Subject: Powered positioner for our welding bays

Hello,

Our welders still turn flanges, pipe stubs and pump bodies by hand. We want a floor-standing welding positioner with powered turning and tilting, and expect to build 200 a year.

It must carry 409 kg with the table level and 227 kg at any tilt, with the load's centre up to 150 mm from the table's face and 150 mm off its axis. Turning is endless both ways, at 0.4 to 4 rpm; tilt runs from level to 135 degrees, reaching upright within a minute. The welder has both hands busy while the work turns. If power fails, the work must stay where it is.

The table should be at least 450 mm across and no higher than 750 mm when level. Our fixtures have a 38 mm centring spigot, 10 mm long, and M14 bolts. With the table upright, work 900 mm across must turn clear of the floor. The machine may take up 1,000 by 700 mm of floor, loose controls aside. It must weigh under 250 kg for our hoist, and stand safely without floor bolts. Welders will want to put tools on it, so allow 500 N.

Each bay has a 230 V single-phase, 10 A socket. Welding return current is 300 A continuous and 500 A at 35 % duty, and it must not damage the machine. The return lead is 15 mm thick with an M10 lug. Expect spatter and grinding dust. The electrics must follow EN 60204-1.

Our fabrication and machine shop will build it, at a works cost of 3,800 euros. There is no money for patterns or moulds. The lathe swings 400 mm and the mill takes work up to 300 mm tall.

Regards,
Production manager

The designer's answer:

**An off-centre load on two axes**

The load's offset sets nearly everything. Turning 227 kg that sits 150 mm off the axis takes 227 × 9.81 × 0.150 = 334 Nm when the table is upright. With the table level, 409 kg at the same offset puts 602 Nm of bending into the spindle.

For tilting, the distance from tilt axis to table face matters. I let the axes cross and put the face 102 mm from the tilt axis, which leaves room for a spindle and its bearings. The load's centre is then √(252² + 150²) = 293 mm away, so tilting takes 653 Nm. I design for 665 Nm.

The tilt axis stands 539 mm above the floor and the level table at 641 mm. Two side plates on tube legs carry a welded cradle between them, open at the front so that work can hang above the toes. A single column behind the table would leave the sides freer, but it would take the whole tilting moment through one overhung bearing. With two plates the cradle hangs on two trunnions in ordinary self-aligning flange units.

The worst trunnion carries about 3.7 kN of weight. If I add the tilt gear's 2.7 kN straight onto that, the 32 mm neck sees 6.4 kN × 46 mm = 294 Nm, or about 92 MPa. C45 yields at about 305 MPa, but the neck's root is drawn as a sharp corner, so it needs a fillet and a fatigue sum.

The plates' noses have a radius of 61 mm and their front edges are undercut. The table's underside runs 80 mm from the axis, so it passes the noses with 19 mm to spare.

**Two small gearboxes that hold at rest**

The work must stay put without power, and the cost aim leaves little for brakes. Single-start worm gears do both jobs while the axes stand still. A stock double worm box with a 63 mm main stage is rated for 230 Nm, which is less than either axis needs. A box big enough for direct drive would be heavier and dearer, and the two axes would need different ones. I use the same size twice, each with a spur reduction after it.

For tilt I also consider an electric cylinder on a crank. Over 135 degrees its effective arm falls to cos 67.5° = 38 % at both ends. A 150 mm crank would then need 11.6 kN. A toothed sector keeps the same arm throughout. It has module 4 and 112 teeth on the full circle, against an 18-tooth pinion. With 600:1 in the box, a 125 W motor gives 0.92 × 600 × 6.22 × 0.35 = 1,200 Nm. Tilt speed is 2.1 degrees a second. The inverter limits torque to 1.1 times rated, so a jam puts about 220 Nm on the box. That is close to its 230 Nm, and it rests on an estimated efficiency and leaves out the rotor's momentum, so the limit has to be set from measured torque.

The tilt pinion sits between its box and a third flange unit. The box hangs on a plate, held off the far side plate by four posts, and a folded guard closes the gear nips.

The turning axis could sit directly in a worm box's hollow shaft, but the box's bearings would then take the 602 Nm. Instead the spindle gets its own housing with two tapered roller bearings, back to back. The box hangs beside it and drives through 19 and 66 teeth of module 2.5.

At 4 rpm the table needs 140 W, and after gear losses about 265 W at the motor. A larger motor would do it, but then the axes would not share a motor size. The 125 W motor can be linked for 115 V and fed from a 230 V inverter up to 100 Hz, where it keeps its torque and gives 270 W. The overall ratio is 695:1, so it runs at 2,780 rpm and the table gets 337 Nm.

At that speed the turning axis's main worm is about 62 % efficient, above the 50 % below which a worm locks. An off-centre load could run on and hurt someone if power failed, so the turning motor has a spring-applied brake. Even without friction the load asks only 334 / 695 = 0.48 Nm of it, and it holds 1 Nm. Its 24 V comes through two more cores in the motor's lead, and only while the motor runs.

The brake makes this motor 40 mm longer, so its end swings 272 mm from the tilt axis. A deck edge that just suits the plain motor, 264 mm from the axis, would be struck. The deck therefore starts 297 mm from it, which leaves 25 mm.

**Plates, cradle and table on small machines**

At 200 a year without patterns, laser-cut plate is the natural stock. The side plates and cradle are 12.7 mm S235. The cradle is 380 mm wide, so standing on its side it will not go under the mill. The seats under its top are milled after welding while it lies flat, only 74 mm high. The holes in its sides are then drilled in a box jig, located from the spindle housing's finished seat.

The table is a 495 mm disc of S355, 22 mm thick. The lathe cannot swing it, so its faces are milled. Four 16 mm slots take the M14 bolts, and the 38 mm bore keeps 14 mm of depth above the spindle's pilot for the fixture spigot. The spindle is 42CrMo4; gears and trunnions are C45, with the gears' teeth hobbed. The teeth must also be hardened, which the model doesn't specify yet.

Sheet covers, cabinet and door are cut and folded, or punched where they have louvres or treads. The deck reaches back over the cabinet as a tool shelf. With 500 N at 168 mm beyond the frame, its 3.04 mm S355 sheet sees 84 Nm over 739 mm³, or 114 MPa if the full width shares it. The deck is screwed down only at its two sides, so the stress there is higher.

**Welding current out, motor leads in**

Return current must not cross the bearings. A sprung brass plunger rubs on the table's underside near the rim, in a holder insulated from the cradle. A bought 70 mm² braid joins plunger to holder, so the welder's lead never pulls on the plunger. The lug goes on an M10 stud, and a clamp on the cradle holds the lead.

Of the machine's own leads, only the turning motor's has to follow the tilt. About 620 mm hangs free and full tilt takes up 530 mm. Motor, limit, stop and earth leads each enter the cabinet through their own gland. Two hooded pedals turn the work. Buttons tilt it, and a selector lets only one axis run. Eccentric cams trip a limit switch at each end of tilt.

**Assembly and service**

The frame is welded and painted first. The tilt drive goes in from the rear as one unit. The cradle is built up on the bench with sector, spindle and turning drive, then hoisted into mesh, and the trunnions are passed in through the side plates. The table, rear panel, cabinet and deck follow. The bearing units and spindle housing have grease nipples, and the rear panel unscrews.

**Check against the brief**

- 409 kg level: the trunnions see 92 MPa and the spindle 96 MPa (602 Nm on 40 mm), where quenched and tempered 42CrMo4 yields at about 650 MPa. Fatigue at the spindle's sharp step, as at the trunnions' necks, is still to be worked out; bending of the cradle's top plate is to be tested.
- Tilting load: met. 1,200 Nm rated and about 900 Nm from rest, against 665 Nm.
- Turning load: to be tested. At 4 rpm it is 337 against 334 Nm, and friction at the seal and the plunger can use up that 1 %, so the crest of each turn relies on the inverter's limit of 1.9 times the rated torque. Starting torque is about 385 Nm. Gear losses, and motor heating at 0.4 rpm where its fan hardly turns, are to be tested.
- Speed range: met from 0.4 rpm up with lighter work. With the full offset load, 4 rpm takes 2,780 of the 2,800 rpm that the motor reaches at rated torque, so that is to be tested. Upright in 43 s: met.
- Tilt: 135 degrees is met for work within the table's rim, but a safe stop for wider work is missed. A thin 900 mm disc meets the frame's front at about 113 degrees, and deep work of that width meets the legs sooner. Nothing stops the drive before that and a hand could be crushed there, so before release the tilt must also stop at upright, and go on only once the welder confirms that the work lies within the table's rim. That takes a third limit switch that stays open from upright onwards, with its cam and lead, and a confirming button on the door. Their places and the relay circuit have to be worked out, and the model doesn't have them yet.
- 900 mm work with the table upright: met. The legs allow a radius of 512 mm.
- Table 495 mm across and 641 mm high: met. Spigot and M14 bolts: met.
- Floor space: met, 882 mm with the table's swing and 624 mm over the stop button and lifting eye.
- Mass: met at an estimated 215 kg.
- Standing unbolted: met. The load reaches 47 mm past the toes and tips with 105 Nm. The machine's own weight, taken at the table's axis, resists with 519 Nm.
- Holding without power: met for turning, to be tested for tilt. The turning motor's brake holds 1 Nm against the load's 0.48 Nm, at a higher cost; how far the table runs on before the brake grips is to be tested. At rest the worms should lock themselves, but grinding can shake a worm loose, and power may also fail while the tilt moves. Both cases are to be tried under load; if the tilt creeps or runs on, its motor needs a brake too.
- Hands free while turning: met by the pedals. Endless both ways: met, with a pedal for each direction and no lead to the table.
- 500 N on the deck: to be tested, at the middle of its rear edge and on one corner.
- 230 V, 10 A: met. 865 W at the torque limit, with the brake, is 3.8 A before power factor, and about 6.3 A at the 0.6 usual for small inverters.
- Return lead: met, with a 15 mm clamp and an M10 stud.
- Return current: the holder is insulated from the cradle, but heating of the plunger at 500 A, dust bridging the insulator, and stray current through the bearings to the earthed frame are to be tested.
- Spatter and dust: to be tested. The turning gears are guarded and the cabinet door has a seal, but most of the sector is open.
- EN 60204-1: to be tested.
- The turning pinion is overhung: its teeth push with 4.3 kN, or 8.3 kN at the torque limit, beyond its box's bearings, so the nearer one carries more than that. Its life is to be tested, once the load has been compared with the overhung load that the box's maker permits; above that the pinion needs an outer bearing.
- Works cost: not costed, so the 3,800 euros stay open until the shop's hours and the suppliers' prices are added up. Motors alike but for the turning brake, and shared boxes, inverters and flange units serve it, as do a tilt axis without a brake and parts that need no patterns.

design.py (build123d, millimetres) builds the pieces and their assembly, and ends with product, the parts list, where each made piece names the folder of its shop programs. Its other words: bodies: what moves as one, the first standing still; joins: how the copies of a body hold; joints: a tree, each at 0 in the pose drawn; couples: gears, screws, belts and cables; followers: pushed along until they touch; springs: their two ends; cables: drawn only; order: each copy with the way it comes from, and how far; show: about six seconds of the product at work; carries: the load of its use; yearly: how many are made in a year; spec: the ratings, loads, sizes and flows of such a product; drives: what moves each axis; tools: tool points with their payload; unit: two parts of one bought reducer or screw. Part 1 of 4:

FILE: design.py
"""Powered-tilt welding positioner: 409 kg level, 227 kg upright.

x runs from the toes to the cabinet, z is up, and both axes cross at x = y = 0.
Plates are built flat on z = 0, round pieces about z.
"""
from math import acos, atan2, cos, degrees, hypot, pi, prod, radians, sin, tan

from build123d import *


# Axes
AXIS_Z, FACE_Z = 539, 641
TILT_RANGE = 135
TABLE_ANGLE = 56

# Stock and holes
THICK, PLATE, FLAT, PANEL, SHEET = 25.4, 12.7, 4.76, 3.04, 1.52
PITCH = {3: 0.5, 4: 0.7, 5: 0.8, 6: 1, 8: 1.25, 10: 1.5, 12: 1.75}
CORE = {3: 2.5, 4: 3.3, 5: 4.2, 6: 5, 8: 6.8, 10: 8.5, 12: 10.2}
CLEAR = {3: 3.4, 4: 4.5, 5: 5.5, 6: 6.6, 8: 9, 10: 11}
LEAD_IN = 0.5
SLIP = 0.03

# Frame
FRAME_Y, TOP_Z, TOE_X, REAR_X = 238, 600, -246, 426
INNER_Y = FRAME_Y - PLATE
EDGE_Y = FRAME_Y - PLATE / 2
LEG, LEG_WALL, LEG_R = 50, 4, 5
LEG_Y = FRAME_Y - LEG / 2
LEG_Z = PLATE + LEG / 2
LEG_TOP = PLATE + LEG
TOE_H, TOE_GAP = 19, 1
LEG_FRONT = TOE_X + PANEL + TOE_GAP
LEG_LENGTH = REAR_X - PANEL - LEG_FRONT
CAP_W, CAP_SLOPE = 48, 42
PAD_L, PAD_R, FEET_W, ANCHOR_ROWS, PAD_PITCH, ANCHOR_D = 80, 20, 565, 524, 41, 13
PAD_W = FEET_W / 2 - (FRAME_Y - LEG)
PAD_HOLE_Y = ANCHOR_ROWS / 2 - (FRAME_Y - LEG)
NOSE_R = TOP_Z - AXIS_Z
THROAT, SHIN_X = (126, 337), 85
SHIN = hypot(THROAT[0] - SHIN_X, THROAT[1] - LEG_TOP)
LEAN = degrees(atan2(THROAT[0] - SHIN_X, THROAT[1] - LEG_TOP))
SILL, SILL_WALL, SILL_R, SILL_DROP = 40, 5, 8, 22
TIES, TIE_THREAD_Y = [(140, 180), (380, 560)], -100
EYE_X, EYE_Z, EYE_D, EYE_BORE, EYE_OUT = 137, 534, 64, 36, 29
EDGE_THREAD, VENT_D = 11, 4

# Covers
NEAR_COVER_SCREWS = (14, 139, 264)
FAR_COVER_SCREWS = NEAR_COVER_SCREWS[:2]
SILL_SCREWS_Y, SILL_SCREW_DROP, COVER_DROP = (-125, 0, 125), 18, 40
NOTCH_Y, NOTCH_FROM = 132, 203  # keeps a finger clear of the rim at full tilt, and runs out under the sector, 67 off its teeth
TRIM_T, TRIM_GRIP, TRIM_NIP = 2, 7, 0.2  # each jaw is sprung 0.2 onto the sheet
LOUVRE_L, LOUVRE_W, LOUVRE_H = 80, 14, 6
LOUVRE_COLUMNS, LOUVRE_FIRST, LOUVRE_PITCH, LOUVRE_ROWS = (-150, 0, 150), 88, 25, 5
REAR_SCREWS_Z = (80, 205, 330, 455, 580)
CLIP_AT, CLIP_BORE, CLIP_REACH, CLIP_T, CLIP_W = (-165, 440), 7, 12, 1.5, 10
DECK_X, DECK_L, DECK_W, DECK_R = 291, 323, 480, 40  # the rotation motor's end swings past its front edge, 25 off
DECK_SCREWS_X = (316, 403)
TREAD_PITCH, TREAD_L, TREAD_W, TREAD_H, TREAD_COUNT = 42, 26, 4, 1, (7, 11)

# Flange units UCFC205
UNIT_D, UNIT_SPIGOT, UNIT_PCD, UNIT_BOSS, JOURNAL = 115, 70, 90, 14, 25
UNIT_FLANGE, UNIT_HUB, UNIT_LUG, UNIT_RIB, UNIT_BLEND = 8, 74, 24, 10, 2.5
RING_D, RING_BACK, RING_FRONT, RING_SCREW = 34, -4.3, 29.8, 25.5
NIPPLE_AT, NIPPLE_RISE = (-32, 0, 15), 30
NECK_D = 32
FLOAT = 1  # takes up the widths of two weldments; the set screws locate the shafts
SHOULDER_Y, SHAFT_END_Y = FRAME_Y + RING_BACK - FLOAT, FRAME_Y + 31

# Cradle
CRADLE_FRONT, CRADLE_REAR, CRADLE_Y, CRADLE_LOW, CRADLE_TOP = -151, 220, 190, 512, 586
CRADLE_IN, CRADLE_UNDER = CRADLE_Y - PLATE, CRADLE_TOP - PLATE
CRADLE_CLAMPS = [(x, y) for y in (-75, 75) for x in (-110, 110)]  # hold its top and the gear plate for machining
TRUNNION_D, TRUNNION_T, TRUNNION_PCD, TRUNNION_PILOT, PILOT_D = 66, 12, 52, 10, 25

# Tilt gears
MODULE, SECTOR_TEETH, PINION_TEETH, BACKLASH = 4, 112, 18, 0.2
SECTOR_ROOT_R, PINION_ROOT_R = 1.5, 2  # as the hob leaves them
SECTOR_R = MODULE * (SECTOR_TEETH + 2) / 2
PINION_D = MODULE * (PINION_TEETH + 2)
SECTOR_TOP = 43
SECTOR_SCREWS = [(x, 0) for x in (-120, -70, 70, 120)]
SECTOR_DOWELS, SECTOR_DOWEL = [(-95, 12), (95, 12)], 10
SECTOR_CBORE, SECTOR_CBORE_DEPTH = 18, 11
SECTOR_CLAMPS = [(-175, -20), (175, -20), (-95, -150), (95, -150)]  # hold it for machining
CENTRES, MESH_ANGLE = MODULE * (SECTOR_TEETH + PINION_TEETH) / 2, 31  # a table that overruns its limit lands on the side plates, clear of the reducer
PINION_X = CENTRES * cos(radians(MESH_ANGLE))
PINION_Z = AXIS_Z - CENTRES * sin(radians(MESH_ANGLE))
PINION_Y, PINION_W = 188, 30
DRIVE_Y, DRIVE_CLOCK = 165, 25  # turns the tilt reducer's foot to the tilt axis, so the rotation drive swings past it
DRIVE_PLATE = [(-60, -106), (138, -106), (138, 98), (-35, 98), (-60, 45)]  # its top edge stops the cradle 2 degrees past level
POSTS, POST_D, POST_THREAD = [(-30, -88), (120, -88), (120, 73), (56, 73)], 25, 15
POST_L = INNER_Y - DRIVE_Y - PLATE
SHIELD_W, SHIELD_L, SHIELD_H, SHIELD_BACK = 120, 95, 45, 60  # its legs end 4 off the sector's tips
SHIELD_FOOT, SHIELD_SCREWS = (100, 27), [(-35, -19), (35, -19)]

# Double worm reducers NMRV030/063: output along z, worm along y at x = -centres
MAIN = dict(centres=63, half=72, foot=72, head=102, width=100, wheel=99, worm=26, hub=45, journal=20, feet=100, hole=8.5)
FIRST = dict(centres=30, half=40, foot=40, head=57, width=54, wheel=43, worm=16, hub=25, journal=12, feet=54, hole=6.5)
MAIN_FACE, MAIN_SPIGOT, MAIN_PCD, MAIN_HUB = 51.5, 80, 95, 56
STAGE_GAP, LINK_D, FIRST_HUB, FIRST_PCD = 140, 14, 31.5, 65
TURN_RATIOS, TILT_RATIOS = (5, 40), (10, 60)  # first and main stage
KEY_W, KEY_H, KEY_L, KEY_SEAT = 8, 7, 90, 4  # DIN 6885 A

# Three-phase motors of the 90 frame
MOTOR_FACE, MOTOR_FLANGE, MOTOR_PCD, MOTOR_SPIGOT = 55, 90, 104, 83
MOTOR_D, MOTOR_L, MOTOR_COWL, MOTOR_SHAFT, MOTOR_RPM, MOTOR_WATTS = 90, 170, 40, 11, 1300, 125
MOTOR_BOX, MOTOR_BOX_H, MOTOR_GLAND = 50, 30, (-90, 0, -100)
BRAKE_ROOM, BRAKE_D, BRAKE_T = 40, 70, 32  # the rotation motor's cowl is longer by the brake's room

# Table
TABLE_D, TABLE_T, TABLE_BORE, TABLE_PCD, TABLE_EDGE = 495, 22, 38, 80, 1
SLOT_W, SLOT_FROM, SLOT_TO = 16, 70, 214
RINGS, RING_DEPTH = (150, 235, 335, 430), 0.5
TABLE_CBORE, TABLE_CBORE_DEPTH = 14, 9
TABLE_DOWEL, TABLE_DOWEL_DEPTH = 8, 11
TABLE_Z = FACE_Z - TABLE_T

# Spindle in two tapered roller bearings 32008X, heights above the floor
ROLLER_BORE, ROLLER_D, ROLLER_T, CUP_T = 40, 68, 19, 14.5
CUP_SEAT, UPPER_SEAT, LOWER_SEAT = ROLLER_D - 0.03, ROLLER_BORE + 0.02, ROLLER_BORE - 0.01  # N7, m5 and h5: the lower cone slides
SPINDLE_D, SPINDLE_T, SPINDLE_PILOT, SPINDLE_STEP = 100, 12, 8, 50
CUP_SPAN, CONE_SET = 22, 0.2  # by ISO 492 and its press fits a cone stands 0.06 to 0.38 short of its cup's back face; drawn at the mean
SPACER_D, SPACER_BORE, SPACER_BLANK = 46, 40.2, 23
SPACER_L = CUP_SPAN + 2 * CONE_SET
UPPER_Z = TABLE_Z - SPINDLE_T - 1 - ROLLER_T
LOWER_Z = UPPER_Z - CUP_SPAN
SEAL_D, SEAL_T, COLLAR_D, COLLAR_TOP = 120, 8, 135, 616
HOUSING_D, HOUSING_T, HOUSING_PCD, HOUSING_NOSE, HOUSING_Z = 176, 16, 156, 90, 547
LAND_D, LAND_DEPTH = HOUSING_D + 2, 1  # the machined face under the cradle's top
HOUSING_FACE = CRADLE_UNDER + LAND_DEPTH
GREASE_Z, GREASE_RISE, GREASE_DEPTH, GREASE_THREAD = 566, 8, 58, 8

# Rotation gears
TURN_MODULE, GEAR_TEETH, TURN_TEETH, TURN_BACKLASH = 2.5, 66, 19, 0.1
GEAR_ROOT_R, TURN_ROOT_R = 0.95, 1.25  # as the hob leaves them
GEAR_D, TURN_D = TURN_MODULE * (GEAR_TEETH + 2), TURN_MODULE * (TURN_TEETH + 2)
GEAR_W, GEAR_L, GEAR_HUB, GEAR_BORE, TURN_W = 28, 44, 58, 38, 32
GEAR_Z = LOWER_Z - ROLLER_T - GEAR_L
TEETH_Z = GEAR_Z + GEAR_L - 1 - GEAR_W / 2
GEAR_KEY_W, GEAR_KEY_H, GEAR_KEY_L, GEAR_KEY_SEAT, GEAR_KEYWAY = 10, 8, 40, 5, 3.3  # two keys DIN 6885 A
GEAR_KEY_Z = GEAR_Z + GEAR_L / 2 + 1
NUT_D, NUT_PITCH, NUT_T, NUT_OUT = 35, 1.5, 11, 4
NUT_Z = GEAR_Z - NUT_T
TURN_CENTRES, TURN_ANGLE = TURN_MODULE * (GEAR_TEETH + TURN_TEETH) / 2, 82
GEAR_PLATE, GEAR_PLATE_HOLE = (-130, -110, 130, 165), 66
GEAR_POSTS, GEAR_POST_L, POST_SEAT = [(x, y) for y in (0, 145) for x in (-110, 110)], 70, 2.5
GEAR_POST_Z = CRADLE_UNDER + POST_SEAT - GEAR_POST_L
GEAR_PLATE_Z = GEAR_POST_Z + POST_SEAT - PLATE
TURN_Z = GEAR_PLATE_Z - MAIN_FACE
REDUCER_CBORE, REDUCER_CBORE_DEPTH = 14, 5
END_WASHER_D, END_WASHER_T, END_THREAD = 35, 8, 21
GUARD_W, GUARD_L, GUARD_H, GUARD_GAP = 183, 120, 64, 0.5
GUARD_FOOT, GUARD_SCREWS, GUARD_NOTCH = (120, 15), [(-45, -8.5), (45, -8.5)], (10, 14)

# Earth brush
HOLDER_X, HOLDER_Y, HOLDER_H, HOLDER_Z, HOLDER_FLOOR = 28, 36, 65, 526, 13
BRUSH_X, BRUSH_Y = CRADLE_FRONT - FLAT - HOLDER_X / 2, -166  # outside the widest washer of a work bolt
BRUSH_D, BRUSH_PLAY = 16, 0.06
STUD_D, STUD_L, STUD_IN = 10, 25, 12  # DIN 939
GUIDE_Z, BRUSH_RISE, BRUSH_SINK = 569, 5, 3
GUIDE_W, GUIDE_FLOOR = 6.2, 5.5  # the guide screw's slot in the plunger
BRAID_W, BRAID_T, BRAID_END, BRAID_BEND, BRAID_LOOP = 24, 5, 16, 8, 66
BRAID_LOW, BRAID_HIGH = 546, 573  # its screws in the holder and in the plunger
SLEEVE_D, SLEEVE_L, SLEEVE_SEAT, SEAT_D, WINDOW_W = 12, 15, 5, 12.5, 13
CLAMP_AT, CLAMP_BORE, CLAMP_REACH, CLAMP_T, CLAMP_W = (-55, 537), 15, 19, 2.5, 15  # holds the welder's return lead
HOLDER_SCREWS, HOLDER_THREAD = [(13, 535), (13, 557)], 12
SPRING_D, SPRING_WIRE, SPRING_L, SPRING_FREE = 15, 1.6, 19, 31
SPRING_Z = HOLDER_Z + HOLDER_FLOOR
BUSH_D, BUSH_HEAD, BUSH_T, BUSH_HOLE = 8, 12, 3, 8.2

# Tilt limits: the 135 degree switch first, then the level switch
LIMITS, LIMIT_SCREWS = [(108, 505), (164, 484)], (19, 60)
LIMIT_T, LIMIT_FOOT, LIMIT_THREAD, LEVER_L, LEVER_ROLLER, TRIP = 22, 82, 14, 54, 16, 15
CAMS, CAM_D, CAM_T, CAM_THROW = [(-49, -15), (201, -15)], 20, 9, 3  # at any setting a cam can press its lever 5 degrees past the trip
LEAD_MOUNTS_X, LEAD_MOUNTS_Y, LEADS_Z = (215, 350), (-165, -75), 355

# Stop button
STOP_X, STOP_Z, STOP_W, STOP_H, STOP_BASE, STOP_LID = 278, 549, 70, 77, 32, 30
STOP_LID_SCREWS = [(x, y) for y in (-32.5, 32.5) for x in (-29, 29)]
STOP_SCREWS, STOP_CABLE, STOP_CABLE_D = [(-24, 0), (24, 0)], (0, -25), 12
STOP_WALL, STOP_THREAD, STOP_BACK = 2.5, 12, 48

# Cabinet; places on its back and door are (y, z) from its middle
CABINET, CABINET_Z, CABINET_DEPTH, CABINET_LIP = 350, 407, 130, 18
DOOR_DEPTH, SEAL_GAP, SEAL_W = 20, 1.5, 12
OPENING = CABINET - 2 * CABINET_LIP
CABINET_X = REAR_X + PANEL
SEAM_X = CABINET_X + CABINET_DEPTH
DOOR_X = SEAM_X + SEAL_GAP + DOOR_DEPTH
BEND_R, BEND, CORNER_GAP, RELIEF = SHEET, 2 * SHEET, 0.2, 1.5
CABINET_SCREWS = [(y, z) for z in (-145, 145) for y in (-120, 120)]
ENTRIES = {"tilt motor": (-72, 16), "rotation motor": (-38, 16), "tilted limit": (-8, 12), "level limit": (18, 12), "stop": (44, 12),
           "frame earth": (70, 12)}  # y and thread of each lead's own gland in the back
ENTRY_Z, ENTRY_WINDOW, GLAND_PLAY = -135, 36, 0.5
EARTH_STUD, DOOR_STUD, STAR_T = (100, -150), (85, -20), 0.6
WALL_MOUNT, DOOR_MOUNT, BUNDLE_D, BUNDLE_OFF, HARNESS_LOW, DOOR_RUN = (99, 20), (129, -15), 11, 10, -110, 110
GLAND_AT, SOCKET_AT, GLAND_D, SOCKET_D = (49, -130), (105, -130), 16 + GLAND_PLAY, 20.5  # from the back, and z
HINGES_Z, HINGE_PITCH, HINGE_SPAN, HINGE_T, HINGE_OUT = (-85, 85), 24, 10.75, 3, 5
DEVICE_D, COLUMNS, ROWS = 22.5, (-39, 41, 121), (110, 30)
BUTTONS, LAMP = [(COLUMNS[0], ROWS[0]), (COLUMNS[1], ROWS[0])], (COLUMNS[2], ROWS[0])
SELECTORS, POT = [(COLUMNS[1], ROWS[1]), (COLUMNS[2], ROWS[1])], (COLUMNS[0], ROWS[1])
DEVICES = [*BUTTONS, LAMP, *SELECTORS]
DEVICE_BACK, LEGEND_T, POT_D = 34, 1, 10.5
LATCH, LATCH_D = (-135, 0), 22.5
TONGUE_REACH, TONGUE_FLAT, TONGUE_WING, TONGUE_RAMP = 33, 10, 9, 4
DIAL_W, DIAL_H, DIAL_T, TICKS, TICK_FROM, TICK_TO, TICK_SWEEP = 60, 56, 1.21, 11, 15, 21, 300
MOUNT_W, MOUNT_H, MOUNT_T, MOUNT_Z, MOUNT_OFF = 310, 260, 1.9, 25, 16
MOUNT_SCREWS = [(y, MOUNT_Z + z) for z in (-120, 120) for y in (-145, 145)]
RAIL_Z, RAIL_L, RAIL_H, RAIL_SCREWS = 105, 260, 7.5, (-120, 0, 120)
RAIL_DEVICES = {"Terminals": (95, 50, 46, 40), "Breaker": (48, 36, 82, 70), "Mains filter": (3, 46, 86, 56),
                "Contactor": (-46, 45, 76, 76), "Power supply": (-90, 35, 86, 56)}  # y, width, height, depth
CONTROLLERS, CONTROLLER_SCREWS = [(-18, -35), (-92, -35)], (-59, 59)  # rotation, then tilt
CONTROLLER_W, CONTROLLER_H, CONTROLLER_DEPTH, CONTROLLER_STEP, CONTROLLER_BASE = 68, 108, 70, 50, 2.5
MAINS_ROW, CONTROL_ROW, TERMINAL_PITCH = 46, -40, 9
BOARD, BOARD_W, BOARD_H, BOARD_T, BOARD_OFF = (86, -25), 120, 80, 1.6, 10
BOARD_HOLES = [(x, y) for y in (-35, 35) for x in (-55, 0, 55)]
BOARD_SOCKETS = {"J1": (-38, 32), "J2": (-20, 32), "J3": (27.5, 32), "J4": (-42, -32), "J5": (-27.5, -32), "J6": (-13, -32), "J7": (27.5, -32),
                 "J8": (-48, 12), "J9": (-48, -12)}
HEADER_H = 10
STANDOFF_D = {3: 4.2, 5: 7.1}
CLINCH = {4: (5.4, 7.9, 2), 6: (8.7, 11, 4)}  # hole, body, height
CLINCH_D = CLINCH[4][0]

# Pedals
PEDALS_AT, PEDAL_PLATE, PEDAL_PITCH = (577, -205), (168, 146), 82
PEDAL_SCREWS, TREADLE_PIN, PEDAL_SEAM = (-52, 40), (8, 27), 30
DIVIDER_L, DIVIDER_H, DIVIDER_BACK = 130, 84, 46

LOW = (Align.CENTER, Align.CENTER, Align.MIN)
HIGH = (Align.CENTER, Align.CENTER, Align.MAX)


# ---------------------------------------------------------------- features

def polar(r, angle):
    return r * cos(radians(angle)), r * sin(radians(angle))


def circle_of(d, count=4, start=45):
    return [polar(d / 2, start + k * 360 / count) for k in range(count)]


def at(point, way=(0, 0, 1), x_dir=None):
    """A place whose z points along way."""
    return Plane(point, x_dir=x_dir, z_dir=way).location


def outline(points, plane=Plane.XZ):
    """A closed profile of straight lines; on Plane.XZ the points are (radius, height)."""
    with BuildSketch(plane) as sketch:
        with BuildLine():
            Polyline(*points, close=True)
        make_face()
    return sketch.sketch


def block(x0, x1, y0, y1, z0, z1, mode=Mode.ADD):
    with Locations(((x0 + x1) / 2, (y0 + y1) / 2, (z0 + z1) / 2)):
        Box(abs(x1 - x0), abs(y1 - y0), abs(z1 - z0), mode=mode)


def boss(d, z0, z1, mode=Mode.ADD):
    with Locations((0, 0, min(z0, z1))):
        Cylinder(d / 2, abs(z1 - z0), align=LOW, mode=mode)


def bore(d, z0, z1):
    boss(d, z0, z1, Mode.SUBTRACT)


def blind_thread(d, depth):
    """A tapped hole below z = 0, drilled three pitches deeper than its thread."""
    bore(d, 0, -depth)
    bore(CORE[d], 0, -depth - 3 * PITCH[d])


def lead_in(d, z, way):
    """The chamfer of a bore's mouth at height z; way is 1 if the mouth looks up."""
    radii = (d / 2, d / 2 + LEAD_IN)[::way]
    with Locations((0, 0, z - way * LEAD_IN / 2)):
        Cone(*radii, LEAD_IN, mode=Mode.SUBTRACT)


def key_seat(shaft, width, length, depth, z):
    """A round-ended key seat on the +x side of a shaft, centred at height z."""
    with BuildSketch(Plane.YZ.offset(shaft / 2 - depth)) as sketch:
        with Locations((0, z)):
            SlotOverall(length, width, rotation=90)
    return sketch.sketch


def tooth_gap(module, teeth, backlash, root_r):
    """The gap between two involute teeth of 20 degrees, centred on +x."""
    pitch = module * teeth / 2
    base, root, tip = pitch * cos(radians(20)), pitch - 1.25 * module, pitch + module + 0.5
    involute = lambda r: tan(acos(base / r)) - acos(base / r)
    half = lambda r: degrees(pi / 2 / teeth + backlash / 2 / pitch - involute(pitch) + involute(r))
    first = max(base, root)
    radii = [first + (tip - first) * (k / 6) ** 1.5 for k in range(7)]
    with BuildSketch() as sketch:
        with BuildLine():
            for side in (-1, 1):
                Spline(*[polar(r, side * half(r)) for r in radii])
                if base > root:
                    Line(polar(root, side * half(base)), polar(base, side * half(base)))
            ThreePointArc(polar(root, -half(first)), (root, 0), polar(root, half(first)))
            Line(polar(tip, -half(tip)), polar(tip, half(tip)))
        make_face()
        fillet(sketch.vertices().group_by(Axis.X)[0], root_r)
    return sketch.sketch


def tube_section(size, wall, r=LEG_R):
    with BuildSketch(Plane.YZ) as sketch:
        RectangleRounded(size, size, r)
        RectangleRounded(size - 2 * wall, size - 2 * wall, r - wall, mode=Mode.SUBTRACT)
    return sketch.sketch


# ---------------------------------------------------------------- frame

def side_profile():
    """A side plate in (x, z): round nose, undercut, leaning front edge."""
    reach = hypot(THROAT[0], THROAT[1] - AXIS_Z)
    x, z = polar(NOSE_R, degrees(atan2(THROAT[1] - AXIS_Z, THROAT[0]) - acos(NOSE_R / reach)))
    with BuildSketch() as sketch:
        with BuildLine():
            Polyline((x, AXIS_Z + z), THROAT, (SHIN_X, LEG_TOP), (REAR_X, LEG_TOP), (REAR_X, TOP_Z), (0, TOP_Z))
            ThreePointArc((0, TOP_Z), (-NOSE_R, AXIS_Z), (x, AXIS_Z + z))
        make_face()
    return sketch.sketch


def edge_threads(cover_screws):
    """Place and outward direction of the M5 holes in a side plate's edges."""
    mid, up = PLATE / 2, 90 - LEAN
    return ([((x, TOP_Z, mid), (0, 1, 0)) for x in DECK_SCREWS_X]
            + [((REAR_X, z, mid), (1, 0, 0)) for z in REAR_SCREWS_Z]
            + [((SHIN_X + polar(s, up)[0], LEG_TOP + polar(s, up)[1], mid), (*polar(1, up + 90), 0)) for s in cover_screws])


def bearing_seats(*centres):
    for centre in centres:
        with Locations(centre):
            bore(UNIT_SPIGOT, 0, PLATE)
            with Locations(*circle_of(UNIT_PCD)):
                bore(10, 0, PLATE)


LIMIT_HOLES = [(x, z - drop) for x, z in LIMITS for drop in LIMIT_SCREWS]
STOP_HOLES = [(STOP_X + x, STOP_Z + z) for x, z in STOP_SCREWS]
STOP_ENTRY = (STOP_X + STOP_CABLE[0], STOP_Z + STOP_CABLE[1])
POST_HOLES = [(PINION_X + x, PINION_Z + z) for x, z in POSTS]


def make_near_side_plate():
    with BuildPart() as part:
        extrude(side_profile(), PLATE)
        bearing_seats((0, AXIS_Z))
        with Locations((0, AXIS_Z)):
            lead_in(UNIT_SPIGOT, PLATE, 1)
        with Locations(*LIMIT_HOLES):
            bore(CLEAR[4], 0, PLATE)
        with Locations(*STOP_HOLES):
            bore(4, 0, PLATE)
        with Locations(STOP_ENTRY):
            bore(STOP_CABLE_D, 0, PLATE)
        with Locations(*[at(*hole) for hole in edge_threads(NEAR_COVER_SCREWS)]):
            blind_thread(5, EDGE_THREAD)
    return part.part


def make_far_side_plate():
    with BuildPart() as part:
        extrude(side_profile(), PLATE)
        bearing_seats((0, AXIS_Z), (PINION_X, PINION_Z))
        with Locations((0, AXIS_Z), (PINION_X, PINION_Z)):
            lead_in(UNIT_SPIGOT, 0, -1)
        with Locations(*POST_HOLES):
            bore(CLEAR[10], 0, PLATE)
        with Locations(*[at(*hole) for hole in edge_threads(FAR_COVER_SCREWS)]):
            blind_thread(5, EDGE_THREAD)
    return part.part


def make_leg():
    with BuildPart() as part:
        extrude(tube_section(LEG, LEG_WALL), LEG_LENGTH)
        toe = TOE_H - LEG / 2
        extrude(outline([(0, toe), (LEG / 2 - toe, LEG / 2), (0, LEG / 2)]), LEG, both=True, mode=Mode.SUBTRACT)
    return part.part


def make_toe_cap():
    """Flat on z = 0 up to the knee at x = 0, then bent up 45 degrees."""
    inside = PANEL * tan(radians(22.5))
    run = polar(CAP_SLOPE, 45)
    with BuildPart() as part:
        with BuildSketch(Plane.XZ) as sketch:
            with BuildLine():
                FilletPolyline((TOE_GAP - TOE_H, PANEL), (0, PANEL), (run[0], PANEL + run[1]), radius=PANEL)
                tip = (run[0] + polar(PANEL, -45)[0], PANEL + run[1] + polar(PANEL, -45)[1])
                FilletPolyline((TOE_GAP - TOE_H, 0), (inside, 0), tip, radius=2 * PANEL)
                Line((TOE_GAP - TOE_H, 0), (TOE_GAP - TOE_H, PANEL))
                Line(tip, (run[0], PANEL + run[1]))
            make_face()
        extrude(amount=CAP_W / 2, both=True)
    return part.part


def make_heel_cap():
    with BuildPart() as part:
        with BuildSketch():
            RectangleRounded(CAP_W, CAP_W, LEG_R - 1)
            Circle(VENT_D / 2, mode=Mode.SUBTRACT)  # vent
        extrude(amount=PANEL)
    return part.part


def make_foot_pad():
    with BuildPart() as part:
        with BuildSketch() as sketch:
            Rectangle(PAD_L, PAD_W, align=(Align.CENTER, Align.MIN))
            fillet(sketch.vertices().group_by(Axis.Y)[-1], PAD_R)
        extrude(amount=PLATE)
        with Locations((-PAD_PITCH / 2, PAD_HOLE_Y)):
            bore(ANCHOR_D, 0, PLATE)
        with Locations((PAD_PITCH / 2, PAD_HOLE_Y)):
            bore(12, 0, PLATE)  # levelling thread
    return part.part


def make_sill():
    with BuildPart() as part:
        extrude(tube_section(SILL, SILL_WALL, SILL_R), FRAME_Y - LEG, both=True)
        with Locations(*[(y, SILL_DROP - SILL_SCREW_DROP) for y in SILL_SCREWS_Y]):
            bore(5, 0, SILL / 2)
    return part.part


def make_cross_tube():
    with BuildPart() as part:
        extrude(tube_section(LEG, LEG_WALL), FRAME_Y - LEG, both=True)
        bore(VENT_D, 0, -LEG / 2)  # vent
    return part.part


def make_tie():
    with BuildPart() as part:
        extrude(tube_section(LEG, LEG_WALL), INNER_Y, both=True)
        with Locations((TIE_THREAD_Y, 0)):
            bore(4, 0, LEG / 2)  # vent while it is welded, then the frame's earth thread
    return part.part


def make_lifting_eye():
    with BuildPart() as part:
        with BuildSketch():
            Circle(EYE_D / 2)
            Rectangle(EYE_OUT, EYE_D, align=(Align.MAX, Align.CENTER))
            with Locations((-EYE_OUT, 0)):
                Rectangle(EYE_D, EYE_D, align=(Align.MAX, Align.CENTER), mode=Mode.SUBTRACT)
            Circle(EYE_BORE / 2, mode=Mode.SUBTRACT)
        extrude(amount=PLATE)
    return part.part


COVER_HOLES = [*[(EDGE_Y, s) for s in NEAR_COVER_SCREWS], *[(-EDGE_Y, s) for s in FAR_COVER_SCREWS], *[(y, -SILL_SCREW_DROP) for y in SILL_SCREWS_Y]]
COVER_TONGUE, COVER_STEP, COVER_TOP = FRAME_Y - LEG - 2, 4, round(SHIN) - 2
COVER_FOOT = [(COVER_TONGUE, -COVER_DROP), (COVER_TONGUE, COVER_STEP), (FRAME_Y, COVER_STEP)]
COVER_HEAD = [(FRAME_Y, COVER_TOP), (NOTCH_Y, COVER_TOP), (NOTCH_Y, NOTCH_FROM), (-FRAME_Y, NOTCH_FROM)]
COVER_OUTLINE = COVER_FOOT + COVER_HEAD + [(-x, y) for x, y in COVER_FOOT[::-1]]
LOUVRES = [(y, LOUVRE_FIRST + k * LOUVRE_PITCH) for k in range(LOUVRE_ROWS) for y in LOUVRE_COLUMNS]


def louvre_hood():
    """Open along its lower edge, and falling to its three other sides."""
    l, w, h = LOUVRE_L / 2, LOUVRE_W / 2, LOUVRE_H
    with BuildPart() as part:
        extrude(outline([(-w, 0), (w, 0), (-w, h)], Plane.YZ), l, both=True)
        for side in (-1, 1):
            corner, heel, crest = Vector(side * l, -w, 0), Vector(side * l, w, 0), Vector(side * (l - h), -w, h)
            split(bisect_by=Plane(corner, z_dir=(heel - corner).cross(crest - corner) * side), keep=Keep.BOTTOM)
    return part.part


def make_front_cover():
    hood = louvre_hood()
    with BuildPart() as part:
        extrude(outline(COVER_OUTLINE, Plane.XY), SHEET)
        with Locations(*COVER_HOLES):
            bore(CLEAR[5], 0, SHEET)
        with Locations(*[(x, y, SHEET) for x, y in LOUVRES]):
            add(hood)
        with Locations(*LOUVRES):
            add(hood, mode=Mode.SUBTRACT)
    return part.part


REAR_HOLES = [(y, z) for z in REAR_SCREWS_Z for y in (-EDGE_Y, EDGE_Y)]


def entry_window():
    """The cabinet's glands reach through it into the frame."""
    first, *_, last = [y for y, _ in ENTRIES.values()]
    with BuildSketch() as sketch:
        with Locations(((first + last) / 2, CABINET_Z + ENTRY_Z)):
            SlotCenterToCenter(last - first, ENTRY_WINDOW)
    return sketch.sketch


def make_rear_panel():
    with BuildPart() as part:
        block(-FRAME_Y, FRAME_Y, LEG_TOP + 1, TOP_Z - 0.5, 0, PANEL)
        with Locations(*REAR_HOLES):
            bore(CLEAR[5], 0, PANEL)
        with Locations(CLIP_AT):
            bore(4, 0, PANEL)
        with Locations((0, CABINET_Z)):
            with Locations(*CABINET_SCREWS):
                bore(CLINCH[6][0], 0, PANEL)
        extrude(entry_window(), PANEL, mode=Mode.SUBTRACT)
    return part.part


DECK_HOLES = [(x - DECK_X, y) for x in DECK_SCREWS_X for y in (-EDGE_Y, EDGE_Y)]
TREAD_START = (DECK_L / 2 - (TREAD_COUNT[0] - 0.5) * TREAD_PITCH / 2, -(TREAD_COUNT[1] - 1) * TREAD_PITCH / 2)
TREADS = [(TREAD_START, TREAD_COUNT, -45),
          ((TREAD_START[0] + TREAD_PITCH / 2, TREAD_START[1] + TREAD_PITCH / 2), (TREAD_COUNT[0], TREAD_COUNT[1] - 1), 45)]


def tread_bar():
    with BuildPart() as part:
        with BuildSketch():
            SlotOverall(TREAD_L + 2 * TREAD_H, TREAD_W + 2 * TREAD_H)
        extrude(amount=TREAD_H, taper=45)
    return part.part


def make_deck():
    """The chequer pattern is embossed, as the shop stocks no rolled floor plate"""
    bar = tread_bar()
    bars = [Location((x + i * TREAD_PITCH, y + j * TREAD_PITCH, 0), angle)
            for (x, y), count, angle in TREADS for i in range(count[0]) for j in range(count[1])]
    with BuildPart() as part:
        with BuildSketch() as sketch:
            Rectangle(DECK_L, DECK_W, align=(Align.MIN, Align.CENTER))
            fillet(sketch.vertices().group_by(Axis.X)[-1], DECK_R)
            with Locations(*DECK_HOLES):
                Circle(CLEAR[5] / 2, mode=Mode.SUBTRACT)
        extrude(amount=PANEL)
        with Locations(*[Pos(0, 0, PANEL) * place for place in bars]):
            add(bar)
        with Locations(*bars):
            add(bar, mode=Mode.SUBTRACT)
    return part.part


# ---------------------------------------------------------------- tilt axis

def cradle_side_features():
    """A side wall about the tilt axis. The welding jig holds both outer faces flat and parallel within 0.2, which the self-aligning units
    and the wider pinion take up; all holes are made afterwards in one box jig, located in the spindle housing's finished seat."""
    block(CRADLE_FRONT, CRADLE_REAR, CRADLE_LOW - AXIS_Z, CRADLE_TOP - AXIS_Z, 0, PLATE)
    bore(PILOT_D, 0, PLATE)
    with Locations(*circle_of(TRUNNION_PCD)):
        bore(8, 0, PLATE)


CAM_HOLES = [(x + CAM_THROW, z) for x, z in CAMS]


def make_cradle_near_side():
    with BuildPart() as part:
        cradle_side_features()
        lead_in(PILOT_D, PLATE, 1)
        with Locations(*CAM_HOLES):
            bore(5, 0, PLATE)
    return part.part


def make_cradle_far_side():
    with BuildPart() as part:
        cradle_side_features()
        lead_in(PILOT_D, 0, -1)
        with Locations(*SECTOR_SCREWS):
            bore(10, 0, PLATE)
        with Locations(*SECTOR_DOWELS):
            bore(SECTOR_DOWEL, 0, PLATE)
    return part.part


BUSH_HOLES = [(BRUSH_Y + y, z - AXIS_Z) for y, z in HOLDER_SCREWS]
HOLDER_HOLES = [(y, z - HOLDER_Z) for y, z in HOLDER_SCREWS]
CLAMP_HOLE = (CLAMP_AT[0], CLAMP_AT[1] - AXIS_Z)
HOUSING_HOLES = circle_of(HOUSING_PCD, 8, 22.5)


def make_cradle_front():
    with BuildPart() as part:
        block(-CRADLE_IN, CRADLE_IN, CRADLE_LOW - AXIS_Z, CRADLE_TOP - AXIS_Z, 0, PLATE)
        with Locations(*BUSH_HOLES):
            bore(BUSH_HOLE, 0, PLATE)
        with Locations(CLAMP_HOLE):
            bore(6, 0, PLATE)
    return part.part


def make_cradle_rear():
    with BuildPart() as part:
        block(-CRADLE_IN, CRADLE_IN, CRADLE_LOW - AXIS_Z, CRADLE_TOP - AXIS_Z, 0, PLATE)
    return part.part


def make_cradle_top():
    """The seats of the spindle housing and of the gear posts are machined together, after welding."""
    with BuildPart() as part:
        block(CRADLE_FRONT + PLATE, CRADLE_REAR - PLATE, -CRADLE_IN, CRADLE_IN, 0, PLATE)
        bore(COLLAR_D, 0, PLATE)
        bore(LAND_D, 0, LAND_DEPTH)
        lead_in(COLLAR_D, LAND_DEPTH, -1)
        with Locations(*HOUSING_HOLES, *GEAR_POSTS):
            bore(CLEAR[10], 0, PLATE)
        with Locations(*GEAR_POSTS):
            bore(POST_D, 0, POST_SEAT)
            lead_in(POST_D, 0, -1)
        with Locations(*CRADLE_CLAMPS):
            bore(CLEAR[8], 0, PLATE)
    return part.part


def trunnion_profile():
    """From the pilot to the journal; z = 0 lies on the cradle's side."""
    c, pilot, rim, neck, journal = LEAD_IN, (PILOT_D - SLIP) / 2, (TRUNNION_D - 0.1) / 2, NECK_D / 2, (JOURNAL - 0.02) / 2
    shoulder, end = SHOULDER_Y - CRADLE_Y, SHAFT_END_Y - CRADLE_Y
    return [(0, -TRUNNION_PILOT), (pilot - 1, -TRUNNION_PILOT), (pilot, 1 - TRUNNION_PILOT), (pilot, 0), (rim - c, 0), (rim, c),
            (rim, TRUNNION_T - c), (rim - c, TRUNNION_T), (neck, TRUNNION_T), (neck, shoulder - c), (neck - c, shoulder),
            (journal, shoulder), (journal, end - 1), (journal - 1, end), (0, end)]


CENTRE_D = 6  # 60 degree centre holes


def centre_hole(z, way):
    depth = CENTRE_D / 2 / tan(radians(30))
    with Locations((0, 0, z - way * depth / 2)):
        Cone(*(0, CENTRE_D / 2)[::way], depth, mode=Mode.SUBTRACT)


def make_trunnion():
    with BuildPart() as part:
        revolve(outline(trunnion_profile()), Axis.Z)
        centre_hole(SHAFT_END_Y - CRADLE_Y, 1)
        with Locations(*circle_of(TRUNNION_PCD)):
            bore(CLEAR[8], 0, TRUNNION_T)
    return part.part


def make_sector():
    gap = tooth_gap(MODULE, SECTOR_TEETH, BACKLASH, SECTOR_ROOT_R)
    with BuildPart() as part:
        with BuildSketch():
            Circle(SECTOR_R)
            with Locations((0, SECTOR_TOP)):
                Rectangle(2 * SECTOR_R, SECTOR_R, align=(Align.CENTER, Align.MIN), mode=Mode.SUBTRACT)
            with PolarLocations(0, SECTOR_TEETH, 180 / SECTOR_TEETH):
                add(gap, mode=Mode.SUBTRACT)
        extrude(amount=THICK)
        bore(TRUNNION_D, 0, THICK)
        lead_in(TRUNNION_D, 0, -1)
        with Locations(*SECTOR_SCREWS):
            bore(CLEAR[10], 0, THICK)
            bore(SECTOR_CBORE, 0, SECTOR_CBORE_DEPTH)
        with Locations(*SECTOR_DOWELS):
            bore(SECTOR_DOWEL, 0, THICK)
        with Locations(*SECTOR_CLAMPS):
            bore(CLEAR[8], 0, THICK)
    return part.part


TILT_Y = DRIVE_Y - MAIN_FACE


def pinion_profile():
    """z = 0 is the middle of the reducer's hub."""
    c, seat, neck, tip = LEAD_IN, (JOURNAL - 0.01) / 2, NECK_D / 2, PINION_D / 2
    start, teeth, shoulder, end = 1 - MAIN_HUB, PINION_Y - TILT_Y, SHOULDER_Y - TILT_Y, SHAFT_END_Y - TILT_Y
    return [(0, start), (seat - 1, start), (seat, start + 1), (seat, MAIN_HUB), (neck - c, MAIN_HUB), (neck, MAIN_HUB + c),
            (neck, teeth), (tip - 1, teeth), (tip, teeth + 1), (tip, teeth + PINION_W - 1), (tip - 1, teeth + PINION_W),
            (neck, teeth + PINION_W), (neck, shoulder - c), (neck - c, shoulder), (seat, shoulder), (seat, end - 1), (seat - 1, end), (0, end)]


def make_pinion_shaft():
    gap = tooth_gap(MODULE, PINION_TEETH, BACKLASH, PINION_ROOT_R)
    with BuildPart() as part:
        revolve(outline(pinion_profile()), Axis.Z)
        with BuildSketch(Plane.XY.offset(PINION_Y - TILT_Y)):
            with PolarLocations(0, PINION_TEETH, 180 / PINION_TEETH):
                add(gap)
        extrude(amount=PINION_W, mode=Mode.SUBTRACT)
        extrude(key_seat(JOURNAL, KEY_W, KEY_L, KEY_SEAT, 0), KEY_H, mode=Mode.SUBTRACT)
        centre_hole(SHAFT_END_Y - TILT_Y, 1)
        centre_hole(1 - MAIN_HUB, -1)
    return part.part


DRIVE_HOLES = circle_of(MAIN_PCD, 4, 45 - DRIVE_CLOCK)
SHIELD_HOLES = [polar(hypot(x, SHIELD_BACK - y), degrees(atan2(x, SHIELD_BACK - y)) - MESH_ANGLE) for x, y in SHIELD_SCREWS]


def make_drive_plate():
    with BuildPart() as part:
        with BuildSketch() as sketch:
            Polygon(*DRIVE_PLATE, align=None)
            fillet(sketch.vertices(), 20)
        extrude(amount=PLATE)
        bore(MAIN_SPIGOT, 0, PLATE)
        lead_in(MAIN_SPIGOT, PLATE, 1)
        with Locations(*DRIVE_HOLES):
            bore(CLEAR[8], 0, PLATE)
        with Locations(*POSTS):
            bore(CLEAR[10], 0, PLATE)
        with Locations(*SHIELD_HOLES):
            bore(5, 0, PLATE)
    return part.part


def guard_features(width, length, height, foot, screws, t):
    """A folded U whose legs reach toward +y, with a foot behind its back on z = 0; bends have a radius of one thickness."""
    with BuildSketch(Plane.XY.offset(2 * t)) as walls:
        with Locations((0, length)):
            RectangleRounded(width, 2 * length, 2 * t)
            RectangleRounded(width - 2 * t, 2 * (length - t), t, mode=Mode.SUBTRACT)
        Rectangle(width, 2 * length, mode=Mode.INTERSECT)
    extrude(walls.sketch, height - 2 * t)
    with BuildSketch(Plane.YZ) as flange:
        with Locations((-t, 2 * t)):
            Circle(2 * t)
            Circle(t, mode=Mode.SUBTRACT)
            Rectangle(2 * t, 2 * t, align=(Align.MIN, Align.MAX), mode=Mode.INTERSECT)
        with Locations((-t, 0)):
            Rectangle(foot[1] - t, t, align=(Align.MAX, Align.MIN))
    extrude(flange.sketch, foot[0] / 2, both=True)
    with Locations(*screws):
        bore(CLEAR[5], 0, t)


def make_pinion_guard():
    """Shuts both nips of the tilt gears in, between the drive plate and the far side plate; the teeth meet its legs at an obtuse angle."""
    with BuildPart() as part:
        guard_features(SHIELD_W, SHIELD_L, SHIELD_H, SHIELD_FOOT, SHIELD_SCREWS, PANEL)
    return part.part


def make_drive_post():
    with BuildPart() as part:
        boss(POST_D, 0, POST_L)
        chamfer(part.edges().filter_by(GeomType.CIRCLE), LEAD_IN)
        bore(CORE[10], 0, POST_L)
        bore(10, 0, POST_THREAD)
        bore(10, POST_L - POST_THREAD, POST_L)
    return part.part


def make_limit_cam():
    """An eccentric: turning it under its bolt, which a spanner reaches from the side, sets the limit."""
    with BuildPart() as part:
        boss(CAM_D, 0, CAM_T)
        chamfer(part.edges().filter_by(GeomType.CIRCLE), LEAD_IN)
        with Locations((CAM_THROW, 0)):
            bore(CLEAR[5], 0, CAM_T)
    return part.part


# ---------------------------------------------------------------- rotation axis

def housing_profiles():
    """Outside and inside, from the bottom up; z = 0 is the housing's foot."""
    c, nose, rim, collar, seat = LEAD_IN, HOUSING_NOSE / 2, HOUSING_D / 2, (COLLAR_D - 0.06) / 2, CUP_SEAT / 2
    face, top = HOUSING_FACE - HOUSING_Z, COLLAR_TOP - HOUSING_Z
    under, lower, upper, floor = face - HOUSING_T, LOWER_Z - HOUSING_Z, UPPER_Z - HOUSING_Z, top - SEAL_T - 3
    outside = [(nose - c, 0), (nose, c), (nose, under), (rim - c, under), (rim, under + c), (rim, face - c), (rim - c, face),
               (collar, face), (collar, top - 1), (collar - 1, top)]
    inside = [(seat + 1, 0), (seat, 3), (seat, lower), (seat - 3, lower), (seat - 3, upper), (seat, upper), (seat, floor - c), (seat + c, floor),
              (SEAL_D / 2 - 5, floor), (SEAL_D / 2 - 5, top - SEAL_T), (SEAL_D / 2, top - SEAL_T), (SEAL_D / 2, top - c), (SEAL_D / 2 + c, top)]
    return outside, inside


def grease_way():
    """The mouth of the hole that rises from the housing's rim to the room between the bearings."""
    y, z = polar(1, 180 + GREASE_RISE)
    return at((0, -HOUSING_D / 2, GREASE_Z - HOUSING_Z), (0, y, z))


def make_spindle_housing():
    outside, inside = housing_profiles()
    with BuildPart() as part:
        revolve(outline(outside + inside[::-1]), Axis.Z)
        with Locations(*HOUSING_HOLES):
            bore(10, 0, HOUSING_FACE - HOUSING_Z)
        with Locations(grease_way()):
            bore(6, 1, -GREASE_THREAD)
            bore(CORE[6], 0, -GREASE_DEPTH)
    return part.part


RELIEF_W, RELIEF_D = 3, NUT_D - 2.3
SPINDLE_END, GEAR_SEAT_Z = NUT_Z - NUT_OUT - TABLE_Z, GEAR_Z + 1 - TABLE_Z
TABLE_DOWEL_AT = polar(TABLE_PCD / 2, 45)


def spindle_profile():
    """z = 0 is the face that carries the table. From below: nut, gear, lower cone and spacer, upper cone, flange."""
    c, screw, hub, rim, pilot = LEAD_IN, NUT_D / 2, (GEAR_BORE - 0.01) / 2, SPINDLE_D / 2, (TABLE_BORE - SLIP) / 2
    lower, upper, low, high, step = LOWER_SEAT / 2, UPPER_SEAT / 2, GEAR_SEAT_Z + GEAR_L, UPPER_Z - 2 - TABLE_Z, -SPINDLE_T - 1
    return [(0, SPINDLE_END), (screw - 1, SPINDLE_END), (screw, SPINDLE_END + 1), (screw, GEAR_SEAT_Z),
            (hub - c, GEAR_SEAT_Z), (hub, GEAR_SEAT_Z + c), (hub, low), (lower - c, low), (lower, low + c), (lower, high), (upper, high + 1), (upper, step),
            (SPINDLE_STEP / 2, step), (SPINDLE_STEP / 2, -SPINDLE_T), (rim - c, -SPINDLE_T), (rim, c - SPINDLE_T), (rim, -c), (rim - c, 0),
            (pilot, 0), (pilot, SPINDLE_PILOT - 1), (pilot - 1, SPINDLE_PILOT), (0, SPINDLE_PILOT)]


def make_spindle():
    seat = key_seat(GEAR_BORE, GEAR_KEY_W, GEAR_KEY_L, GEAR_KEY_SEAT, GEAR_KEY_Z - TABLE_Z)
    with BuildPart() as part:
        revolve(outline(spindle_profile()), Axis.Z)
        with BuildSketch(Plane.XZ):
            with Locations((RELIEF_D / 2, GEAR_SEAT_Z)):
                Rectangle(RELIEF_W, RELIEF_W, align=(Align.MIN, Align.MAX))
        revolve(axis=Axis.Z, mode=Mode.SUBTRACT)
        for angle in (0, 180):
            extrude(seat.rotate(Axis.Z, angle), GEAR_KEY_H, mode=Mode.SUBTRACT)
        centre_hole(SPINDLE_END, -1)
        with Locations(*circle_of(TABLE_PCD, 4, 0)):
            bore(8, 0, -SPINDLE_T)
        with Locations(TABLE_DOWEL_AT):
            bore(TABLE_DOWEL, 0, -SPINDLE_T)
    return part.part


def make_bearing_spacer():
    """Matched to its own spindle: the blank is clamped between the cones, the end float is measured, and that and 0.03 of preload
    are ground off. It ends between 22.1 and 22.7, and the nut is drawn tight on it."""
    with BuildPart() as part:
        boss(SPACER_D, 0, SPACER_L)
        bore(SPACER_BORE, 0, SPACER_L)
        chamfer(part.edges().filter_by(GeomType.CIRCLE), LEAD_IN)
    return part.part


GEAR_FROM = TEETH_Z - GEAR_W / 2 - GEAR_Z


def gear_profiles():
    """Outside and inside, from the nut's face up to the boss that bears on the lower cone."""
    c, hub, tip, seat, top = LEAD_IN, GEAR_HUB / 2, GEAR_D / 2, GEAR_BORE / 2, GEAR_FROM + GEAR_W
    outside = [(hub - c, 0), (hub, c), (hub, GEAR_FROM), (tip - 1, GEAR_FROM), (tip, GEAR_FROM + 1), (tip, top - 1), (tip - 1, top),
               (SPINDLE_STEP / 2, top), (SPINDLE_STEP / 2, GEAR_L)]
    return outside, [(seat + c, 0), (seat, c), (seat, GEAR_L - c), (seat + c, GEAR_L)]


def make_table_gear():
    gap, (outside, inside) = tooth_gap(TURN_MODULE, GEAR_TEETH, TURN_BACKLASH, GEAR_ROOT_R), gear_profiles()
    with BuildPart() as part:
        revolve(outline(outside + inside[::-1]), Axis.Z)
        with BuildSketch():
            with PolarLocations(0, GEAR_TEETH, 180 / GEAR_TEETH):
                add(gap)
            Rectangle(GEAR_BORE + 2 * GEAR_KEYWAY, GEAR_KEY_W)
        extrude(amount=GEAR_L, mode=Mode.SUBTRACT)
    return part.part


TURN_FROM = TEETH_Z - TURN_W / 2 - TURN_Z


def turn_pinion_profile():
    """z = 0 is the middle of the reducer's hub."""
    c, seat, neck, tip, start, end = LEAD_IN, (JOURNAL - 0.01) / 2, NECK_D / 2, TURN_D / 2, 1 - MAIN_HUB, TURN_FROM + TURN_W
    return [(0, start), (seat - 1, start), (seat, start + 1), (seat, MAIN_HUB), (neck - c, MAIN_HUB), (neck, MAIN_HUB + c),
            (neck, TURN_FROM), (tip - 1, TURN_FROM), (tip, TURN_FROM + 1), (tip, end - 1), (tip - 1, end), (0, end)]

def make_turn_pinion():
    gap = tooth_gap(TURN_MODULE, TURN_TEETH, TURN_BACKLASH, TURN_ROOT_R)
    with BuildPart() as part:
        revolve(outline(turn_pinion_profile()), Axis.Z)
        with BuildSketch(Plane.XY.offset(TURN_FROM)):
            with PolarLocations(0, TURN_TEETH, 180 / TURN_TEETH):
                add(gap)
        extrude(amount=TURN_W, mode=Mode.SUBTRACT)
        extrude(key_seat(JOURNAL, KEY_W, KEY_L, KEY_SEAT, 0), KEY_H, mode=Mode.SUBTRACT)
        centre_hole(TURN_FROM + TURN_W, 1)
        with Locations(at((0, 0, 1 - MAIN_HUB), (0, 0, -1))):
            blind_thread(10, END_THREAD)
    return part.part


TURN_AT = polar(TURN_CENTRES, TURN_ANGLE)
REDUCER_HOLES = [(TURN_AT[0] + x, TURN_AT[1] + y) for x, y in circle_of(MAIN_PCD)]
GUARD_Y = GUARD_L - GUARD_W / 2
GUARD_HOLES = [(side * x, GUARD_Y + side * (y - GUARD_L)) for side in (1, -1) for x, y in GUARD_SCREWS]


def make_gear_plate():
    """Carries the rotation drive under the table gear; the posts' seats set the gears' centre distance."""
    x0, y0, x1, y1 = GEAR_PLATE
    with BuildPart() as part:
        with BuildSketch():
            with Locations(((x0 + x1) / 2, (y0 + y1) / 2)):
                RectangleRounded(x1 - x0, y1 - y0, 20)
            Circle(GEAR_PLATE_HOLE / 2, mode=Mode.SUBTRACT)
            with Locations(*CRADLE_CLAMPS):
                Circle(CLEAR[8] / 2, mode=Mode.SUBTRACT)
        extrude(amount=PLATE)
        with Locations(TURN_AT):
            bore(MAIN_SPIGOT, 0, PLATE)
            lead_in(MAIN_SPIGOT, 0, -1)
        with Locations(*REDUCER_HOLES):
            bore(CLEAR[8], 0, PLATE)
            bore(REDUCER_CBORE, PLATE - REDUCER_CBORE_DEPTH, PLATE)
        with Locations(*GEAR_POSTS):
            bore(10, 0, PLATE)
            bore(POST_D, PLATE - POST_SEAT, PLATE)
            lead_in(POST_D, PLATE, 1)
        with Locations(*GUARD_HOLES):
            bore(5, 0, PLATE)
    return part.part


def make_gear_guard():
    """One of two halves that keep fingers and spatter out of the gears; the grease nipple looks through the near one's notch."""
    with BuildPart() as part:
        guard_features(GUARD_W, GUARD_L - GUARD_GAP, GUARD_H, GUARD_FOOT, GUARD_SCREWS, SHEET)
        with Locations((0, 0, GUARD_H)):
            Box(GUARD_NOTCH[0], 2 * BEND, GUARD_NOTCH[1], align=HIGH, mode=Mode.SUBTRACT)
    return part.part


def make_end_washer():
    """Keeps the turn pinion in its reducer when the cradle hangs over."""
    with BuildPart() as part:
        boss(END_WASHER_D, 0, END_WASHER_T)
        chamfer(part.edges().filter_by(GeomType.CIRCLE), LEAD_IN)
        bore(CLEAR[10], 0, END_WASHER_T)
    return part.part


def make_gear_post():
    with BuildPart() as part:
        boss(POST_D - SLIP, 0, GEAR_POST_L)
        chamfer(part.edges().filter_by(GeomType.CIRCLE), LEAD_IN)
        bore(CLEAR[10], 0, GEAR_POST_L)
    return part.part


def make_table():
    with BuildPart() as part:
        boss(TABLE_D, 0, TABLE_T)
        chamfer(part.edges().filter_by(GeomType.CIRCLE), TABLE_EDGE)
        for d in RINGS:
            revolve(outline([(d / 2 - RING_DEPTH, TABLE_T), (d / 2, TABLE_T - RING_DEPTH), (d / 2 + RING_DEPTH, TABLE_T)]), Axis.Z, mode=Mode.SUBTRACT)
        with BuildSketch():
            with PolarLocations((SLOT_FROM + SLOT_TO) / 2, 4):
                SlotOverall(SLOT_TO - SLOT_FROM, SLOT_W)
        extrude(amount=TABLE_T, mode=Mode.SUBTRACT)
        bore(TABLE_BORE, 0, TABLE_T)
        lead_in(TABLE_BORE, 0, -1)
        lead_in(TABLE_BORE, TABLE_T, 1)
        with Locations(*circle_of(TABLE_PCD, 4, 0)):
            bore(CLEAR[8], 0, TABLE_T)
            bore(TABLE_CBORE, TABLE_T - TABLE_CBORE_DEPTH, TABLE_T)
        with Locations(TABLE_DOWEL_AT):
            bore(TABLE_DOWEL, 0, TABLE_DOWEL_DEPTH)
            bore(TABLE_DOWEL - 0.2, 0, TABLE_DOWEL_DEPTH + 1)
    return part.part


# ---------------------------------------------------------------- earth brush

BRUSH_TRAVEL = BRUSH_RISE + BRUSH_SINK
WINDOW_Z, WINDOW_L = BRAID_HIGH + (BRUSH_RISE - BRUSH_SINK) / 2 - HOLDER_Z, WINDOW_W + BRUSH_TRAVEL


def make_earth_holder():
    """The return lead's lug is clamped against its underside; the plunger's sleeve moves in a window on its far side."""
    with BuildPart() as part:
        Box(HOLDER_X, HOLDER_Y, HOLDER_H, align=LOW)
        bore(BRUSH_D - 0.5, HOLDER_FLOOR, HOLDER_H)
        bore(BRUSH_D, HOLDER_FLOOR + 1, HOLDER_H)
        lead_in(BRUSH_D, HOLDER_H, 1)
        bore(STUD_D, 0, HOLDER_FLOOR)
        with BuildSketch(Plane.XZ):
            with Locations((0, WINDOW_Z)):
                SlotOverall(WINDOW_L, WINDOW_W, rotation=90)
        extrude(amount=-HOLDER_Y / 2, mode=Mode.SUBTRACT)
        with Locations(at((0, 0, GUIDE_Z - HOLDER_Z), (-1, 0, 0)), at((0, 0, BRAID_LOW - HOLDER_Z), (0, 1, 0))):
            bore(6, 0, HOLDER_Y / 2)
        with Locations(*[at((HOLDER_X / 2, y, z), (1, 0, 0)) for y, z in HOLDER_HOLES]):
            blind_thread(5, HOLDER_THREAD)
    return part.part


PLUNGER_D, PLUNGER_L = BRUSH_D - BRUSH_PLAY, TABLE_Z - SPRING_Z - SPRING_L
GUIDE_SLOT_Z, GUIDE_L = GUIDE_Z - (BRUSH_RISE - BRUSH_SINK) / 2 - TABLE_Z, 6 + BRUSH_TRAVEL


def make_earth_plunger():
    """z = 0 rubs on the table. The guide screw's slot stops it turning and ends its travel; the braid is screwed to the seat on its far side."""
    with BuildPart() as part:
        boss(PLUNGER_D, 0, -PLUNGER_L)
        chamfer(part.edges().filter_by(GeomType.CIRCLE), LEAD_IN)
        with BuildSketch(Plane.YZ.offset(-GUIDE_FLOOR)):
            with Locations((0, GUIDE_SLOT_Z)):
                SlotOverall(GUIDE_L, GUIDE_W, rotation=90)
        extrude(amount=-BRUSH_D, mode=Mode.SUBTRACT)
        with Locations(at((0, 0, BRAID_HIGH - TABLE_Z), (0, 1, 0))):
            bore(SEAT_D, SLEEVE_SEAT, BRUSH_D)
            bore(6, -BRUSH_D, BRUSH_D)
    return part.part


def make_braid_sleeve():
    """Carries the current from the plunger, through the holder's window, to the braid."""
    with BuildPart() as part:
        boss(SLEEVE_D, 0, SLEEVE_L)
        bore(CLEAR[6], 0, SLEEVE_L)
    return part.part


def make_braid_end():
    """A pressed end of the bought earth strap; the braid leaves it along y."""
    with BuildPart() as part:
        Box(BRAID_W, BRAID_END, BRAID_T, align=LOW)
        fillet(part.edges().filter_by(Axis.Y), 1.5)
        bore(CLEAR[6], 0, BRAID_T)
    return part.part


def make_return_stud():
    """DIN 939, run in to the end of its short thread; z = 0 is the holder's underside."""
    with BuildPart() as part:
        boss(STUD_D, -STUD_L, STUD_IN)
        chamfer(part.edges().filter_by(GeomType.CIRCLE), 1)
    return part.part


def make_earth_spring():
    with BuildPart() as part:
        boss(SPRING_D, 0, SPRING_L)
        bore(SPRING_D - 2 * SPRING_WIRE, 0, SPRING_L)
    return part.part


def make_earth_insulator():
    with BuildPart() as part:
        block(-HOLDER_Y / 2, HOLDER_Y / 2, 0, HOLDER_H, 0, FLAT)
        with Locations(*HOLDER_HOLES):
            bore(CLEAR[5], 0, FLAT)
    return part.part


def bush_profile():
    end = LEAD_IN - PLATE
    return [(BUSH_D / 2 - 0.3, end), (BUSH_D / 2, end + 0.3), (BUSH_D / 2, 0), (BUSH_HEAD / 2, 0), (BUSH_HEAD / 2, BUSH_T)]


BUSH_BORE = 5.1


def make_insulating_bush():
    points = bush_profile()
    with BuildPart() as part:
        revolve(outline([(BUSH_BORE / 2, points[0][1]), *points, (BUSH_BORE / 2, BUSH_T)]), Axis.Z)
    return part.part


# ---------------------------------------------------------------- cabinet and pedals

HINGE_HOLES = [z + k * HINGE_PITCH / 2 for z in HINGES_Z for k in (-1, 1)]
CABINET_HINGE, DOOR_HINGE = CABINET_DEPTH + SEAL_GAP / 2 - HINGE_SPAN, DOOR_DEPTH + SEAL_GAP / 2 - HINGE_SPAN
